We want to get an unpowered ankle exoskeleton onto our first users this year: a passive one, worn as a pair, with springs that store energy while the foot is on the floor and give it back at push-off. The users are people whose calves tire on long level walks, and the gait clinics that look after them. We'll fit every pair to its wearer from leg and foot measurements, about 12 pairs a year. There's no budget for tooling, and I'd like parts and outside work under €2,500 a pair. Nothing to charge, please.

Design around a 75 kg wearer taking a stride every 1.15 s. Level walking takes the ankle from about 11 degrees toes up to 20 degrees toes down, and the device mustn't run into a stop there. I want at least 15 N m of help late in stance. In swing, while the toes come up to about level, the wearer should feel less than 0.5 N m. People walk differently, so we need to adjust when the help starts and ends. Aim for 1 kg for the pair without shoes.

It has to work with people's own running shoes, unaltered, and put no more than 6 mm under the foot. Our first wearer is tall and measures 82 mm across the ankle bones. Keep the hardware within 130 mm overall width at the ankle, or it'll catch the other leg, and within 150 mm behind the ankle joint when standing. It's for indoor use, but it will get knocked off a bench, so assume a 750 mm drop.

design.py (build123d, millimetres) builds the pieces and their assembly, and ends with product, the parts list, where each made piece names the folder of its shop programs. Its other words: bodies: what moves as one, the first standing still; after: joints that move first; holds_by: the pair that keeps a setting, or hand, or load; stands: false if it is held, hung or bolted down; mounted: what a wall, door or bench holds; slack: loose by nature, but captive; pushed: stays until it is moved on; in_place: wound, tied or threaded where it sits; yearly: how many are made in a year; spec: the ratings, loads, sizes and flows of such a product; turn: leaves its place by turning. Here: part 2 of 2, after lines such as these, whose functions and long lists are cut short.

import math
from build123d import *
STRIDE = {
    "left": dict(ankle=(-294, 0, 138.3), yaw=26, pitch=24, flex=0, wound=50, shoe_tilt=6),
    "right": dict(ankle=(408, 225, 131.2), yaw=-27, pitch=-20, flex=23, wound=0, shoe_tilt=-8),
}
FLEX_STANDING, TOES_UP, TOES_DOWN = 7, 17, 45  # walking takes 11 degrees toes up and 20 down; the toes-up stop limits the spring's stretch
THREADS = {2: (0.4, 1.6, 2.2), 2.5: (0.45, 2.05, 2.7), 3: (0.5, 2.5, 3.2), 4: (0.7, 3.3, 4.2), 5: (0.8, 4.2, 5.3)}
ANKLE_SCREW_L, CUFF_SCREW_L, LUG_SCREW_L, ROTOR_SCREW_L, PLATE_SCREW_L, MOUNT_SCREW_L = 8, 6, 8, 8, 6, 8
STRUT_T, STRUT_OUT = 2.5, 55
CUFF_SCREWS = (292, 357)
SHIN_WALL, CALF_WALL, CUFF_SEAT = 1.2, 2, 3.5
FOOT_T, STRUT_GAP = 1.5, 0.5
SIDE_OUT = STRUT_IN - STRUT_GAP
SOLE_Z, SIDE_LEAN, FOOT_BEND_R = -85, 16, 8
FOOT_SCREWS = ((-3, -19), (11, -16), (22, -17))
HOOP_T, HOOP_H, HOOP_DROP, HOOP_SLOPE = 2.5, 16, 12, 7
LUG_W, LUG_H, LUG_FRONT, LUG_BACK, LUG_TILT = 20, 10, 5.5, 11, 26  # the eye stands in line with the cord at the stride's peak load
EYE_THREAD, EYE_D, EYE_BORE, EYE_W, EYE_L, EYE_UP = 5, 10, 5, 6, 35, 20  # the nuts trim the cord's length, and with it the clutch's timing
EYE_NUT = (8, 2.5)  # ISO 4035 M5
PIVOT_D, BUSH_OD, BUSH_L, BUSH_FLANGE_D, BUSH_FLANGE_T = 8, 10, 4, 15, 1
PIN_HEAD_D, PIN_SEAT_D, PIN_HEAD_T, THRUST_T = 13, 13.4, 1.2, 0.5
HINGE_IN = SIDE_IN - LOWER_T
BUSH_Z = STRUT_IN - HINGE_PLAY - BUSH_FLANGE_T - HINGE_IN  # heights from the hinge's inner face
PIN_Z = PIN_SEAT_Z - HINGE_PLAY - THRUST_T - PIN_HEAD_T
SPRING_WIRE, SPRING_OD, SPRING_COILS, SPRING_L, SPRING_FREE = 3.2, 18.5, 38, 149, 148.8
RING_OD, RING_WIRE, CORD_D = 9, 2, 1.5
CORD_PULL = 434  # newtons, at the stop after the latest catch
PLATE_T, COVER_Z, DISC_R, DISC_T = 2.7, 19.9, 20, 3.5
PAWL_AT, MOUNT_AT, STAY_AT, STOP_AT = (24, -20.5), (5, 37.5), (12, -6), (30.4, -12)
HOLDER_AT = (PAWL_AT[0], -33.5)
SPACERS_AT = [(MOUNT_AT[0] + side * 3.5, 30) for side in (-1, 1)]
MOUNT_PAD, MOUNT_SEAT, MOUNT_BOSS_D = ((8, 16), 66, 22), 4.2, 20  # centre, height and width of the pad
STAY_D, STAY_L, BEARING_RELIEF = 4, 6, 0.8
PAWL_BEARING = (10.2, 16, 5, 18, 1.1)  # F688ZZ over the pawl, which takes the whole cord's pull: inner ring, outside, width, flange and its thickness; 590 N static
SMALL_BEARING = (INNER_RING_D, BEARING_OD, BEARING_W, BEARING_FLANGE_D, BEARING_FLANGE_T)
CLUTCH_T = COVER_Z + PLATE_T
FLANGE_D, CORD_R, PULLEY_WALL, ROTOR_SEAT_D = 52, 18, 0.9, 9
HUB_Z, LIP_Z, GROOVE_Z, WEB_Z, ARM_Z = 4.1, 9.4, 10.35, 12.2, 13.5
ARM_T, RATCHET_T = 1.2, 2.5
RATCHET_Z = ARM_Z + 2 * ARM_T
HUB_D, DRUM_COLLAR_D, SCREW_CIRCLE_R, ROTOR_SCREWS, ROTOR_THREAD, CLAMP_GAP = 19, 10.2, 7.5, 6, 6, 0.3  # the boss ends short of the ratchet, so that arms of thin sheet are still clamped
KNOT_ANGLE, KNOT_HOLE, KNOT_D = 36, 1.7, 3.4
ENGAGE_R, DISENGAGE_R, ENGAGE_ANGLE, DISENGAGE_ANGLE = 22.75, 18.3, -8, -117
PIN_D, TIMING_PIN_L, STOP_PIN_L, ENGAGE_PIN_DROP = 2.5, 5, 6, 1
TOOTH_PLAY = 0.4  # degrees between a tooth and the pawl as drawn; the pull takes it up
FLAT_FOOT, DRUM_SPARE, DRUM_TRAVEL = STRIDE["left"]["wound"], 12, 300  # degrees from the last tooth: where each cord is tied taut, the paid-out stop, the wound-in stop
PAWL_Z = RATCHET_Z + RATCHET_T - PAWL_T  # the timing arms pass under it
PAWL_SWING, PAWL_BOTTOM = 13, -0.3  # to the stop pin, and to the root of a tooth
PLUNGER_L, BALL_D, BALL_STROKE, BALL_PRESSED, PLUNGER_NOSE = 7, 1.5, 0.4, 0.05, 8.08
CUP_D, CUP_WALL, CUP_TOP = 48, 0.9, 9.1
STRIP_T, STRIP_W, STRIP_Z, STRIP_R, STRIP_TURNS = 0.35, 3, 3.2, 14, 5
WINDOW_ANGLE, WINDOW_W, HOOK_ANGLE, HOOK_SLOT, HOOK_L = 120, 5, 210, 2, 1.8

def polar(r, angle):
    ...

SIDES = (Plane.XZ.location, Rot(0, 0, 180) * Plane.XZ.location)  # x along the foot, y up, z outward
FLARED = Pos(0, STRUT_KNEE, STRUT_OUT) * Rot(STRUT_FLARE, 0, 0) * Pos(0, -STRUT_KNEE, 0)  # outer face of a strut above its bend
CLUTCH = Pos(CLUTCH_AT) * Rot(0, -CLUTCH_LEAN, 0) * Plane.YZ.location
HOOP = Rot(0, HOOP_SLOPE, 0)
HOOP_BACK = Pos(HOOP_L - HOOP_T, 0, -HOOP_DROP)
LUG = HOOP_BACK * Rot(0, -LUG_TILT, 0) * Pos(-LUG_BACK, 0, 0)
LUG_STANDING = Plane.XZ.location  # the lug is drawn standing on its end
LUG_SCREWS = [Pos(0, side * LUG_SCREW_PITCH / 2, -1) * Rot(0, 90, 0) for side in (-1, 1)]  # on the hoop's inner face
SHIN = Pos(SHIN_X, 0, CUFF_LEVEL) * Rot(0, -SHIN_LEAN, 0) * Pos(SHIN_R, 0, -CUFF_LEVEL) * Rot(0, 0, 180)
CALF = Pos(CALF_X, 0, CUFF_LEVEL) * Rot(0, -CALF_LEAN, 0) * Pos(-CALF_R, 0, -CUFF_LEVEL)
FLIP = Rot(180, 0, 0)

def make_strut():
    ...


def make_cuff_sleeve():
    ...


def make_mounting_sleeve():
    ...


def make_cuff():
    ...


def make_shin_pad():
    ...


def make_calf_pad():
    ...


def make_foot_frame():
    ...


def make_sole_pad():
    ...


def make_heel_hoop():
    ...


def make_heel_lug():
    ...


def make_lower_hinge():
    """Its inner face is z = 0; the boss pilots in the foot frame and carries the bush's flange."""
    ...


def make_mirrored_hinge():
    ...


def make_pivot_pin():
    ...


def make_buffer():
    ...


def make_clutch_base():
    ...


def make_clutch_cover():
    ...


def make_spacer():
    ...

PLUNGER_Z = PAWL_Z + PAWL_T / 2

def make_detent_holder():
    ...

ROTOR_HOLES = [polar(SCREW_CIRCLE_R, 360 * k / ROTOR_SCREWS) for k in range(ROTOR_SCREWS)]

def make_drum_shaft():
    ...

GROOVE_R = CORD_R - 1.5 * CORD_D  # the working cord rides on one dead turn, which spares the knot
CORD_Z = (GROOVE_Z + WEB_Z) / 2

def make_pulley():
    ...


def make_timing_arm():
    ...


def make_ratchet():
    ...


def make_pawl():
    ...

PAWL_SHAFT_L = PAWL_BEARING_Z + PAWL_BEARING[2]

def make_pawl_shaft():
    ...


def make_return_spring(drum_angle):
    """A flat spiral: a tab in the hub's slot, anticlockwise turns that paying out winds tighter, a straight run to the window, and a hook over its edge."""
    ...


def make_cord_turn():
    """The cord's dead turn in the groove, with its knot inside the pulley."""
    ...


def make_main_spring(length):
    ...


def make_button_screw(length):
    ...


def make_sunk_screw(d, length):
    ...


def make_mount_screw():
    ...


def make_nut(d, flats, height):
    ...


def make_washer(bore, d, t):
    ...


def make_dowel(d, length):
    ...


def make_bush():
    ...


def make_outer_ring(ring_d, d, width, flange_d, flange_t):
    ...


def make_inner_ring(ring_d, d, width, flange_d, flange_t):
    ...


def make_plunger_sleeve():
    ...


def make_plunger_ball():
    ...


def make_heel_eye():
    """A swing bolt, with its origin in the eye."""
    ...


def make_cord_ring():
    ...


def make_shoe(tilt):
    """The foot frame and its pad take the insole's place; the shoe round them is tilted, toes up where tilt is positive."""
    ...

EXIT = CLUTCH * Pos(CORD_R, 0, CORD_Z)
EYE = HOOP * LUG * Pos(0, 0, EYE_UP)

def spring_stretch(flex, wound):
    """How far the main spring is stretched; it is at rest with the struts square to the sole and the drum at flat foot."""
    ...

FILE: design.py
class Leg:
    """Where the links of one leg stand."""

    def __init__(self, name, ankle, yaw, pitch, flex, wound, shoe_tilt):
        self.name, self.flex, self.wound, self.shoe_tilt = name, flex, wound, shoe_tilt
        self.spring_length = round(SPRING_L + spring_stretch(flex, wound), 1)
        self.shank = Pos(ankle) * Rot(0, 0, yaw) * Rot(0, pitch, 0)
        self.foot = self.shank * Rot(0, flex, 0)
        self.hoop = self.foot * HOOP
        self.lug = self.hoop * LUG
        self.eye = self.foot * EYE
        self.clutch = self.shank * CLUTCH
        self.drum = self.clutch * Rot(0, 0, TOOTH_PLAY + wound)
        self.arms = [self.drum * Pos(0, 0, ARM_Z) * Rot(0, 0, DISENGAGE_ANGLE), self.drum * Pos(0, 0, ARM_Z + ARM_T) * Rot(0, 0, ENGAGE_ANGLE)]
        self.pawl = self.clutch * Pos(PAWL_AT)
        self.plunger = self.pawl * Pos(0, -PLUNGER_NOSE, PLUNGER_Z) * Rot(-90, 0, 0)
        self.bearings = [self.clutch, self.clutch * Pos(0, 0, CLUTCH_T) * FLIP, self.pawl]
        self.pawl_bearing = self.pawl * Pos(0, 0, PAWL_SHAFT_L) * FLIP
        self.exit = (self.shank * EXIT).position
        self.pull = (self.exit - self.eye.position).normalized()
        self.across = Plane(self.shank).y_dir
        inside = SPRING_OD / 2 - SPRING_WIRE  # the hook bears on the edges of the eye
        hook = self.eye.position + self.pull * ((EYE_BORE - SPRING_WIRE) / 2 - inside + math.sqrt(inside ** 2 - EYE_W ** 2 / 4))
        self.spring = Plane(hook, self.across - self.pull * self.across.dot(self.pull), self.pull).location
        self.ring = self.spring * Pos(0, 0, self.spring_length + (RING_OD - SPRING_WIRE) / 2 - RING_WIRE - 0.1) * Rot(0, 0, 90)

    def move(self, toes_up, wound):
        """A pose of the show."""
        return {f"{self.name} ankle": self.flex - FLEX_STANDING - toes_up, f"{self.name} drum": wound - self.wound}


LEGS = [Leg(name, **pose) for name, pose in STRIDE.items()]

if __name__ == "__main__":
    foot_frame, sole_pad, heel_hoop, heel_lug, heel_eye = make_foot_frame(), make_sole_pad(), make_heel_hoop(), make_heel_lug(), make_heel_eye()
    lower_hinge, mirrored_hinge, pivot_pin, bush, thrust_washer = make_lower_hinge(), make_mirrored_hinge(), make_pivot_pin(), make_bush(), make_washer(PIVOT_D + 0.2, PIN_HEAD_D, THRUST_T)
    strut, cuff, shin_pad, calf_pad = make_strut(), make_cuff(), make_shin_pad(), make_calf_pad()
    base, cover, spacer, holder = make_clutch_base(), make_clutch_cover(), make_spacer(), make_detent_holder()
    drum_shaft, pulley, timing_arm, ratchet = make_drum_shaft(), make_pulley(), make_timing_arm(), make_ratchet()
    pawl, pawl_shaft, buffer, sleeve, ball = make_pawl(), make_pawl_shaft(), make_buffer(), make_plunger_sleeve(), make_plunger_ball()
    outer_ring, inner_ring, pawl_outer_ring, pawl_inner_ring = (make(*sizes) for sizes in (SMALL_BEARING, PAWL_BEARING) for make in (make_outer_ring, make_inner_ring))
    cord_ring, cord_turn = make_cord_ring(), make_cord_turn()
    hoop_screw, pivot_screw, cuff_screw = (make_button_screw(length) for length in (ANKLE_SCREW_L, ANKLE_SCREW_L, CUFF_SCREW_L))
    mount_screw = make_mount_screw()
    lug_screw, rotor_screw, plate_screw = make_sunk_screw(3, LUG_SCREW_L), make_sunk_screw(2, ROTOR_SCREW_L), make_sunk_screw(2, PLATE_SCREW_L)
    eye_nut, holder_nut = make_nut(EYE_THREAD, *EYE_NUT), make_nut(3, 5.5, 2.4)
    cuff_sleeve, mounting_sleeve = make_cuff_sleeve(), make_mounting_sleeve()
    timing_pin, stop_pin, stay_pin = make_dowel(PIN_D, TIMING_PIN_L), make_dowel(PIN_D, STOP_PIN_L), make_dowel(STAY_D, STAY_L)
    left, right = LEGS
    assembly = Compound(children=[
        left.foot * make_shoe(left.shoe_tilt),  # Left shoe-1
        right.foot * make_shoe(right.shoe_tilt),  # Right shoe-1
        *[leg.foot * foot_frame for leg in LEGS],  # Foot frame
        *[leg.foot * Pos(0, 0, SOLE_Z + FOOT_T) * sole_pad for leg in LEGS],  # Sole pad
        *[leg.hoop * heel_hoop for leg in LEGS],  # Heel hoop
        *[leg.lug * LUG_STANDING * heel_lug for leg in LEGS],  # Heel lug
        *[leg.hoop * HOOP_BACK * at * Pos(0, 0, HOOP_T) * lug_screw for leg in LEGS for at in LUG_SCREWS],  # Lug screw, thread lock
        *[leg.eye * heel_eye for leg in LEGS],  # Heel eye
        *[leg.lug * way * Pos(0, 0, LUG_H / 2) * Rot(0, 0, 30) * eye_nut for leg in LEGS for way in (Pos(), FLIP)],  # Eye nut
        *[leg.foot * SIDES[0] * Pos(0, 0, HINGE_IN) * lower_hinge for leg in LEGS],  # Lower hinge half
        *[leg.foot * SIDES[1] * Pos(0, 0, HINGE_IN) * mirrored_hinge for leg in LEGS],  # Lower hinge half, mirrored
        *[leg.foot * side * Pos(0, 0, HINGE_IN + BUSH_Z) * bush for leg in LEGS for side in SIDES],  # Hinge bush
        *[leg.foot * Pos(x, 0, z) * side * Pos(0, 0, SIDE_OUT + HOOP_T) * hoop_screw for leg in LEGS for side in SIDES for x, z in FOOT_SCREWS],  # Hoop screw, thread lock
        *[leg.shank * side * Pos(0, 0, HINGE_IN + PIN_Z + PIN_HEAD_T) * thrust_washer for leg in LEGS for side in SIDES],  # Thrust washer
        *[leg.shank * side * strut for leg in LEGS for side in SIDES],  # Strut
        *[leg.shank * side * Pos(0, 0, HINGE_IN + PIN_Z) * pivot_pin for leg in LEGS for side in SIDES],  # Pivot pin
        *[leg.shank * side * Pos(0, 0, STRUT_OUT) * pivot_screw for leg in LEGS for side in SIDES],  # Pivot screw, thread lock
        *[leg.shank * side * FLARED * Pos(0, y, -STRUT_T) * cuff_sleeve for leg in LEGS for side in SIDES for y in CUFF_SCREWS],  # Cuff sleeve
        *[leg.shank * cuff for leg in LEGS],  # Cuff
        *[leg.shank * side * FLARED * Pos(0, y, CUFF_SEAT) * cuff_screw for leg in LEGS for side in SIDES for y in CUFF_SCREWS],  # Cuff screw, thread lock
        *[leg.shank * SHIN * shin_pad for leg in LEGS],  # Shin pad
        *[leg.shank * CALF * calf_pad for leg in LEGS],  # Calf pad
        *[leg.clutch * base for leg in LEGS],  # Clutch base
        *[leg.clutch * Pos(*MOUNT_AT, PLATE_T) * mount_screw for leg in LEGS],  # Mounting screw, thread lock
        *[leg.clutch * Pos(*MOUNT_AT, -MOUNT_SEAT) * mounting_sleeve for leg in LEGS],  # Mounting sleeve
        *[leg.clutch * Pos(*STAY_AT, PLATE_T - STAY_L) * stay_pin for leg in LEGS],  # Stay pin
        *[leg.clutch * Pos(*at, PLATE_T) * spacer for leg in LEGS for at in SPACERS_AT],  # Spacer
        *[leg.clutch * Pos(*HOLDER_AT, PLATE_T) * holder for leg in LEGS],  # Detent holder
        *[leg.clutch * Pos(at) * FLIP * plate_screw for leg in LEGS for at in (*SPACERS_AT, HOLDER_AT)],  # Base screw, thread lock
        *[leg.clutch * Pos(0, 0, COVER_Z) * cover for leg in LEGS],  # Clutch cover
        *[leg.clutch * Pos(*at, CLUTCH_T) * plate_screw for leg in LEGS for at in SPACERS_AT],  # Cover screw, thread lock
        *[leg.clutch * Pos(*HOLDER_AT, CLUTCH_T) * holder_nut for leg in LEGS],  # Holder nut, thread lock
        *[leg.clutch * Pos(*STOP_AT, CLUTCH_T - STOP_PIN_L) * stop_pin for leg in LEGS],  # Stop pin
        *[at * outer_ring for leg in LEGS for at in leg.bearings],  # Bearing outer ring
        *[at * inner_ring for leg in LEGS for at in leg.bearings],  # Bearing inner ring
        *[leg.pawl_bearing * pawl_outer_ring for leg in LEGS],  # Pawl bearing outer ring
        *[leg.pawl_bearing * pawl_inner_ring for leg in LEGS],  # Pawl bearing inner ring
        *[leg.drum * drum_shaft for leg in LEGS],  # Drum shaft
        *[leg.drum * pulley for leg in LEGS],  # Pulley
        *[leg.drum * cord_turn for leg in LEGS],  # Cord turn
        *[at * timing_arm for leg in LEGS for at in leg.arms],  # Timing arm
        *[leg.arms[0] * Pos(DISENGAGE_R, 0) * timing_pin for leg in LEGS],  # Disengage pin
        *[leg.arms[1] * Pos(ENGAGE_R, 0, -ENGAGE_PIN_DROP) * timing_pin for leg in LEGS],  # Engage pin
        *[leg.drum * Pos(0, 0, RATCHET_Z) * ratchet for leg in LEGS],  # Ratchet
        *[leg.drum * Pos(*at, RATCHET_Z + RATCHET_T) * rotor_screw for leg in LEGS for at in ROTOR_HOLES],  # Rotor screw, thread lock
        *[leg.pawl * pawl_shaft for leg in LEGS],  # Pawl shaft
        *[leg.pawl * Pos(0, 0, PAWL_Z) * pawl for leg in LEGS],  # Pawl
        *[leg.plunger * sleeve for leg in LEGS],  # Detent plunger
        *[leg.plunger * Pos(0, 0, -BALL_PRESSED) * ball for leg in LEGS],  # Detent ball
        *[leg.clutch * Pos(0, 0, PLATE_T) * buffer for leg in LEGS],  # Drum buffer
        left.clutch * Pos(0, 0, STRIP_Z) * make_return_spring(TOOTH_PLAY + left.wound),  # Left return spring-1
        right.clutch * Pos(0, 0, STRIP_Z) * make_return_spring(TOOTH_PLAY + right.wound),  # Right return spring-1
        left.spring * make_main_spring(left.spring_length),  # Left main spring-1
        right.spring * make_main_spring(right.spring_length),  # Right main spring-1
        *[leg.ring * cord_ring for leg in LEGS],  # Cord ring
    ])


def made(folder, material, finish, **more):
    return {"folder": folder, "material": material, "finish": finish, **more}


def thread(male, d, z0, z1):
    return [{"male": male, "d": d, "pitch": THREADS[d][0], "from": [0, 0, z0], "to": [0, 0, z1]}]


BLACK, BRIGHT, STEEL = "#232325 anodised", "aluminium", "stainless steel"
BEARING = "flanged ball bearing MF128ZZ 8 x 12 x 3.5"
LARGE_BEARING = "flanged ball bearing F688ZZ 8 x 16 x 5"
PLUNGER = "ball plunger M3 x 7, slot, steel, 1.5 to 3 N"
PIECES = {
    "Cuff": made("cuff", "PA12", "#232325 plastic"),
    "Shin pad": made("shin_pad", "foam", "black foam"),
    "Calf pad": made("calf_pad", "foam", "black foam"),
    "Sole pad": made("sole_pad", "foam", "black foam"),
    "Cuff sleeve": made("cuff_sleeve", "aluminium 7075-T6", BLACK),
    "Mounting sleeve": made("mounting_sleeve", "aluminium 7075-T6", BLACK),
    "Strut": made("strut", "aluminium 6061-T6", BLACK),
    "Foot frame": made("foot_frame", "aluminium 7075-T6", BLACK),
    "Heel hoop": made("heel_hoop", "aluminium 7075-T6", BLACK),
    "Heel lug": made("heel_lug", "aluminium 7075-T6", BLACK),
    "Lower hinge half": made("lower_hinge_half", "aluminium 7075-T6", BLACK),
    "Lower hinge half, mirrored": made("lower_hinge_half_mirrored", "aluminium 7075-T6", BLACK),
    "Pivot pin": made("pivot_pin", "stainless steel 303", STEEL),
    "Clutch base": made("clutch_base", "aluminium 7075-T6", BRIGHT),
    "Clutch cover": made("clutch_cover", "aluminium 7075-T6", BRIGHT),
    "Spacer": made("spacer", "aluminium 7075-T6", BRIGHT),
    "Detent holder": made("detent_holder", "aluminium 7075-T6", BRIGHT),
    "Drum shaft": made("drum_shaft", "aluminium 7075-T6", BRIGHT),
    "Pulley": made("pulley", "aluminium 7075-T6", BRIGHT),
    "Timing arm": made("timing_arm", "aluminium 7075-T6", BRIGHT),
    "Ratchet": made("ratchet", "tool steel O1", "blackened steel"),
    "Pawl": made("pawl", "tool steel O1", "blackened steel"),
    "Pawl shaft": made("pawl_shaft", "aluminium 7075-T6", BRIGHT),
    "Drum buffer": made("drum_buffer", "rubber NBR", "black rubber"),
    "Left main spring": made("left_main_spring", "spring steel", "zinc steel"),
    "Right main spring": made("right_main_spring", "spring steel", "zinc steel"),
    **{f"{side} return spring": {"bought": f"flat spiral spring 0.35 x 3 x 360, 5.8 N mm per radian, stainless, {side.lower()} leg", "material": "stainless spring steel 301", "finish": STEEL, "grams": 3, "flexible": True} for side in ("Left", "Right")},
    "Cord turn": {"bought": "braided aramid cord 1.5 mm, 2.5 kN", "material": "fabric", "finish": "grey fabric", "grams": 0.3},  # one cord with the cable that runs to the ring
    "Cord ring": {"bought": "solid ring 9 x 2, hard-drawn stainless, 2 kN", "material": "stainless steel 304", "finish": STEEL, "grams": 0.55},
    "Heel eye": {"bought": "swing bolt M5 x 35, eye 10 x 6, threaded to the eye, A2-70", "material": "stainless steel 304", "finish": STEEL, "grams": 6.3, "threads": thread(True, EYE_THREAD, -EYE_L, -EYE_D)},
    "Hinge bush": {"bought": "flanged plain bush 8 x 10 x 4, flange 15, plastic", "material": "filled pa6 with solid lubricant", "finish": "dark grey plastic", "grams": 0.3},
    "Thrust washer": {"bought": "thrust washer 8.2 x 13 x 0.5, PTFE", "material": "PTFE", "finish": "dark grey plastic", "grams": 0.09},
    "Bearing outer ring": {"bought": BEARING, "material": "bearing steel 100Cr6", "finish": "steel", "grams": 0.6},
    "Bearing inner ring": {"bought": BEARING, "material": "bearing steel 100Cr6", "finish": "steel", "grams": 0.55},
    "Pawl bearing outer ring": {"bought": LARGE_BEARING, "material": "bearing steel 100Cr6", "finish": "steel", "grams": 2.7},
    "Pawl bearing inner ring": {"bought": LARGE_BEARING, "material": "bearing steel 100Cr6", "finish": "steel", "grams": 1.7},
    "Detent plunger": {"bought": PLUNGER, "material": "mild steel", "finish": "blackened steel", "grams": 0.29, "threads": thread(True, 3, -PLUNGER_L, 0)},  # set with thread lock
    "Detent ball": {"bought": PLUNGER, "material": "hardened steel", "finish": "hardened steel", "grams": 0.014},
    "Engage pin": {"bought": f"ISO2338 {PIN_D}x{TIMING_PIN_L}"},
    "Disengage pin": {"bought": f"ISO2338 {PIN_D}x{TIMING_PIN_L}"},
    "Stop pin": {"bought": f"ISO2338 {PIN_D}x{STOP_PIN_L}"},
    "Stay pin": {"bought": f"ISO2338 {STAY_D}x{STAY_L}"},
    "Hoop screw, thread lock": {"bought": f"ISO7380 M4x{ANKLE_SCREW_L}", "finish": STEEL},
    "Pivot screw, thread lock": {"bought": f"ISO7380 M4x{ANKLE_SCREW_L}", "finish": STEEL},
    "Cuff screw, thread lock": {"bought": f"ISO7380 M4x{CUFF_SCREW_L}", "finish": STEEL},
    "Lug screw, thread lock": {"bought": f"ISO10642 M3x{LUG_SCREW_L}", "finish": "blackened steel"},
    "Rotor screw, thread lock": {"bought": f"ISO10642 M2x{ROTOR_SCREW_L}", "finish": STEEL},
    "Base screw, thread lock": {"bought": f"ISO10642 M2x{PLATE_SCREW_L}", "finish": STEEL},
    "Cover screw, thread lock": {"bought": f"ISO10642 M2x{PLATE_SCREW_L}", "finish": STEEL},
    "Mounting screw, thread lock": {"bought": f"ISO7045 M5x{MOUNT_SCREW_L}", "finish": STEEL},
    "Eye nut": {"bought": f"ISO4035 M{EYE_THREAD}", "finish": STEEL},
    "Holder nut, thread lock": {"bought": "ISO4032 M3", "finish": STEEL},
    **{f"{side} shoe": {"bought": f"running shoe, {side.lower()}", "material": "fabric", "finish": "white fabric", "grams": 330, "prop": True} for side in ("Left", "Right")},
}
PER_LEG = {
    "Strut": 2, "Cuff sleeve": 4, "Pivot pin": 2, "Hinge bush": 2, "Thrust washer": 2, "Spacer": 2, "Timing arm": 2, "Bearing outer ring": 3, "Bearing inner ring": 3,
    "Hoop screw, thread lock": 6, "Pivot screw, thread lock": 2, "Cuff screw, thread lock": 4, "Lug screw, thread lock": 2, "Rotor screw, thread lock": ROTOR_SCREWS, "Base screw, thread lock": 3, "Cover screw, thread lock": 2, "Eye nut": 2,
}
product = {
    "name": "Unpowered ankle exoskeleton, pair",
    "yearly": 12,
    "pieces": PIECES,
    "stands": False,
    "mounted": ["Left shoe-1", "Right shoe-1"],  # worn, not bolted down: the wearer's feet hold the shoes and the shins hold the cuffs
    "spec": {"grams": 1234, "use": "held", "drop_mm": 750, "loads": []},  # worn indoors, and may fall off a bench
    "bodies": {"feet": []},
    **{key: [] for key in ("joins", "joints", "stops", "couples", "followers", "springs", "cables", "order")},
}


def fit_leg(k, leg):
    """Enters one leg's bodies, joints, cord and order of assembly in product."""

    def every(*pieces):
        return [f"{piece}-{k * PER_LEG.get(piece, 1) + n + 1}" for piece in pieces for n in range(PER_LEG.get(piece, 1))]

    def one(piece, n=0):
        return every(piece)[n]

    def at(frame, *point):
        return list((frame * Pos(*point)).position)

    def way(frame, *direction):
        return [b - a for a, b in zip(at(frame, 0, 0, 0), at(frame, *direction))]

    def put(copies, frame, direction, travel):
        return {"put": copies, "from": way(frame, *direction), "travel": travel}

    ankle, shank, drum, pawl, detent, cord = (f"{leg.name} {word}" for word in ("ankle", "shank", "drum", "pawl", "detent", "cord"))
    outer, inner = every("Bearing outer ring", "Pawl bearing outer ring"), every("Bearing inner ring", "Pawl bearing inner ring")
    hinge_halves = every("Lower hinge half", "Lower hinge half, mirrored")
    spring, strip = (f"{leg.name.title()} {word} spring-1" for word in ("main", "return"))
    clutch, out, back = leg.clutch, (0, 0, 1), (0, 0, -1)
    sides = [leg.shank * side for side in SIDES]

    product["bodies"].update({
        shank: [*every("Strut", "Pivot pin", "Thrust washer", "Pivot screw, thread lock", "Cuff", "Cuff screw, thread lock", "Shin pad", "Calf pad", "Clutch base", "Mounting screw, thread lock", "Mounting sleeve",
                       "Cuff sleeve", "Stay pin", "Spacer", "Detent holder", "Base screw, thread lock", "Clutch cover", "Cover screw, thread lock", "Holder nut, thread lock", "Stop pin", "Detent plunger", "Drum buffer"), *outer, strip],
        drum: [*every("Drum shaft", "Pulley", "Cord turn", "Timing arm", "Engage pin", "Disengage pin", "Ratchet", "Rotor screw, thread lock"), *inner[:2]],
        pawl: [*every("Pawl", "Pawl shaft"), *inner[2:]],
        detent: every("Detent ball"),
        cord: every("Cord ring"),
    })
    product["joins"] += [
        *[[a, b, "press"] for a, b in zip(every("Hinge bush"), hinge_halves)],
        *[[copy, one("Cuff"), "glue"] for copy in every("Shin pad", "Calf pad", "Strut")],
        *[[one(a), one(b), "glue"] for a, b in (("Sole pad", "Foot frame"), ("Drum buffer", "Clutch base"))],
        *[[ring, plate, "press"] for ring, plate in zip(outer, 2 * every("Clutch base", "Clutch cover"))],
        *[[ring, shaft, "press"] for ring, shaft in zip(inner[::2], every("Drum shaft", "Pawl shaft"))],
        *[[sleeve, one("Strut", n // 2), "press"] for n, sleeve in enumerate(every("Cuff sleeve"))],
        *[[pin, arm, "press"] for pin, arm in zip(every("Disengage pin", "Engage pin"), every("Timing arm"))],
        *[[one(a), one(b), "press"] for a, b in (("Pulley", "Drum shaft"), ("Pawl", "Pawl shaft"), ("Stop pin", "Clutch cover"), ("Stay pin", "Clutch base"))],
        [one("Cord turn"), one("Pulley"), "tie"],
    ]
    toes_up, toes_down = leg.flex - FLEX_STANDING - TOES_UP, leg.flex - FLEX_STANDING + TOES_DOWN
    mid_range = (toes_up + toes_down) / 2
    paid_out, wound_in = -DRUM_SPARE - leg.wound, DRUM_TRAVEL - leg.wound
    product["joints"] += [
        {"name": ankle, "type": "hinge", "on": "feet", "moves": shank, "at": at(leg.shank, 0, 0, 0), "axis": way(leg.shank, 0, 1, 0), "range": [toes_up, toes_down], "holds_by": "load"},
        {"name": drum, "type": "hinge", "on": shank, "moves": drum, "at": at(clutch, 0, 0, CORD_Z), "axis": way(clutch, *out), "range": [paid_out, wound_in], "after": {ankle: toes_down}},
        {"name": pawl, "type": "hinge", "on": shank, "moves": pawl, "at": at(leg.pawl, 0, 0, PLUNGER_Z), "axis": way(clutch, *back), "range": [PAWL_BOTTOM, PAWL_SWING], "holds_by": every("Detent ball", "Pawl")},
        {"name": detent, "type": "slide", "on": shank, "moves": detent, "at": at(leg.plunger, 0, 0, 0), "axis": way(leg.plunger, *back), "range": [-BALL_PRESSED, BALL_STROKE - BALL_PRESSED]},
        {"name": cord, "type": "slide", "slack": True, "on": shank, "moves": cord, "at": at(leg.ring, 0, 0, 0), "axis": list(-leg.pull), "range": [-math.radians(wound_in) * CORD_R, -math.radians(paid_out) * CORD_R]},
    ]
    product["stops"] += [
        *[{"joint": ankle, "at": end, "between": [one("Strut"), one("Heel hoop")]} for end in (toes_up, toes_down)],
        {"joint": drum, "at": paid_out, "between": every("Pulley", "Clutch base")},
        {"joint": drum, "at": wound_in, "between": every("Pulley", "Drum buffer")},
        {"joint": pawl, "at": PAWL_SWING, "between": every("Pawl", "Stop pin")},
    ]
    product["couples"] += [
        {"follows": cord, "drive": drum, "ratio": -math.radians(CORD_R), "cable": True},
    ]
    product["followers"] += [
        # A pin pushes the pawl only past the detent's crest; the ball then throws it the rest of the way, and holds it on the teeth as they click by
        {"joint": pawl, "between": every("Pawl", "Ratchet", "Engage pin", "Disengage pin"), "pushed": True},
        {"joint": detent, "between": every("Detent ball", "Pawl"), "toward": -1},
    ]
    product["springs"] += [
        {"copy": spring, "from": ["feet", at(leg.spring, 0, 0, 0)], "to": [cord, at(leg.spring, 0, 0, leg.spring_length)]},
        {"copy": strip, "from": [shank, at(clutch, *polar(CUP_D / 2, WINDOW_ANGLE), STRIP_Z + STRIP_W / 2)], "to": [drum, at(leg.drum, *polar(HUB_D / 2, HOOK_ANGLE), STRIP_Z + STRIP_W / 2)]},
    ]
    product["spec"]["loads"] += [{"on": one("Heel eye"), "newtons": CORD_PULL, "way": list(leg.pull), "at": at(leg.eye, 0, 0, 0)}]
    product["cables"] += [{"d": CORD_D, "finish": "grey fabric", "through": [[drum, at(leg.drum, *polar(GROOVE_R - PULLEY_WALL - KNOT_D / 2, KNOT_ANGLE), CORD_Z), way(leg.drum, *polar(1, KNOT_ANGLE - 90), 0)], [shank, list(leg.exit), list(-leg.pull)], [cord, at(leg.ring, 0, 0, RING_OD / 2 - RING_WIRE / 2), list(-leg.pull)]]}]

    rotor, pawl_set, cover, clutch_set, hoop, shank_frame = (f"{leg.name} {word}" for word in ("rotor", "pawl set", "cover", "clutch", "hoop", "shank frame"))
    product["order"] += [
        put(every("Foot frame"), leg.foot, out, 100),
        put(every("Sole pad"), leg.foot, out, 110),
        {"group": hoop, "steps": [
            {"put": every("Heel hoop")},
            put(every("Heel lug"), leg.hoop, (-1, 0, 0), 20),
            put(every("Lug screw, thread lock"), leg.hoop, (1, 0, 0), 20),
        ]},
        put(["@" + hoop], leg.hoop, (1, 0, 0), 70),
    ]
    for n, side in enumerate(sides):
        lower = f"{leg.name} lower hinge {n + 1}"
        product["order"] += [
            {"group": lower, "steps": [{"put": [hinge_halves[n]]}, put([one("Hinge bush", n)], side, out, 10)]},
            put(["@" + lower], side, back, 10),
            put(every("Hoop screw, thread lock")[3 * n:3 * n + 3], side, out, 15),
        ]
    product["order"] += [
        {"group": f"{leg.name} eye", "steps": [{"put": every("Heel eye")}, put([one("Eye nut")], leg.lug, back, 25)]},
        put([f"@{leg.name} eye"], leg.lug, out, 30),
        put([one("Eye nut", 1)], leg.lug, back, 15),
        {"group": rotor, "steps": [
            {"put": every("Drum shaft")},
            put(every("Pulley"), clutch, out, 20),
            {"put": every("Cord turn"), "in_place": "wound"},
            *[step for n, pin in enumerate(("Disengage pin", "Engage pin")) for step in (put([one("Timing arm", n)], clutch, out, 15), put(every(pin), clutch, out, 10))],
            put(every("Ratchet"), clutch, out, 15),
            put(every("Rotor screw, thread lock"), clutch, out, 15),
        ]},
        {"group": pawl_set, "steps": [{"put": every("Pawl shaft")}, put(every("Pawl"), clutch, out, 10)]},
        {"group": cover, "steps": [{"put": every("Clutch cover")}, *[put([outer[n], inner[n]], clutch, back, 10) for n in (1, 3)], put(every("Stop pin"), clutch, back, 10)]},
        {"group": clutch_set, "steps": [
            {"put": every("Clutch base")},
            *[put([outer[n], inner[n]], clutch, out, 10) for n in (0, 2)],
            put(every("Stay pin"), clutch, back, 10),
            put(every("Spacer", "Detent holder"), clutch, out, 10),
            put(every("Base screw, thread lock"), clutch, back, 10),
            put(every("Drum buffer"), clutch, out, 10),
            {"put": [strip], "in_place": "wound"},
            put(["@" + rotor], clutch, out, 25),  # its slot takes the spiral's tab, and it is turned a turn and a half before the dog goes down beside the block
            put(["@" + pawl_set], clutch, out, 25),
            put(every("Mounting screw, thread lock"), clutch, out, 25),
            put(["@" + cover], clutch, out, 10),
            put(every("Cover screw, thread lock", "Holder nut, thread lock"), clutch, out, 10),
            put(every("Detent plunger", "Detent ball"), clutch, (0, -1, 0), 12),
        ]},
        *[{"group": f"{leg.name} strut {n + 1}", "steps": [
            {"put": [one("Strut", n)]},
            put(every("Cuff sleeve")[2 * n:2 * n + 2], side * FLARED, back, 15),
        ]} for n, side in enumerate(sides)],
        {"group": shank_frame, "steps": [
            {"put": every("Cuff")},
            *[step for n, side in enumerate(sides) for step in ({"put": [f"@{leg.name} strut {n + 1}"], "path": [way(side * FLARED, 0, 0, -15), way(leg.shank, 0, 0, -160)]}, put(every("Cuff screw, thread lock")[2 * n:2 * n + 2], side * FLARED, out, 15))],
            put(["@" + clutch_set], clutch, out, 20),
            put(every("Mounting sleeve"), clutch, back, 15),
            put(every("Shin pad"), leg.shank * SHIN, (-1, 0, 0), 20),
            put(every("Calf pad"), leg.shank * CALF, (-1, 0, 0), 20),
        ]},
        {**put(["@" + shank_frame], leg.shank * Rot(0, mid_range, 0), out, 40), "turn": {"at": at(leg.shank, 0, 0, 0), "axis": way(leg.shank, 0, 1, 0), "angle": mid_range}},  # the noses enter their recesses midway between the stops
    ]
    for n, side in enumerate(sides):
        pivot = f"{leg.name} pivot {n + 1}"
        product["order"] += [
            {"group": pivot, "steps": [{"put": [one("Pivot pin", n)]}, put([one("Thrust washer", n)], side, out, 10)]},
            put(["@" + pivot], side, back, 15),
            put([one("Pivot screw, thread lock", n)], side, out, 15),
        ]
    product["order"] += [
        {"put": every("Cord ring"), "in_place": "tied"},
        put([spring], leg.spring, (0, 1, 0), 20),  # each hook is threaded through its eye
        {"put": [f"{leg.name.title()} shoe-1"], "in_place": "opened"},  # the wearer unlaces the shoe and pulls it on over the foot frame
    ]


for number, wearer_leg in enumerate(LEGS):
    fit_leg(number, wearer_leg)

# One stride, as degrees toes up and the drum's angle: flat foot, mid stance and late stance on the locked clutch, recoil, push-off until a pin has lifted the pawl, free swing until the other pin has shut it
MID_STANCE, LATE_STANCE, PUSH_OFF, LATE_SWING = 3, 11, -20, 1


def taut(toes_up):
    """The ankle with the drum wound in as far as the slack cord lets it."""
    return toes_up, round(FLAT_FOOT - math.degrees(spring_stretch(FLEX_STANDING + toes_up, FLAT_FOOT) / CORD_R), 1)


GAIT = [taut(-FLEX_STANDING), (MID_STANCE, FLAT_FOOT), (LATE_STANCE, FLAT_FOOT), taut(-FLEX_STANDING), taut(PUSH_OFF), taut(LATE_SWING)]
product["show"] = [{"move": LEGS[0].move(*a) | LEGS[1].move(*b), "seconds": 1} for a, b in zip(GAIT[1:] + GAIT[:1], GAIT[3:] + GAIT[:3])]
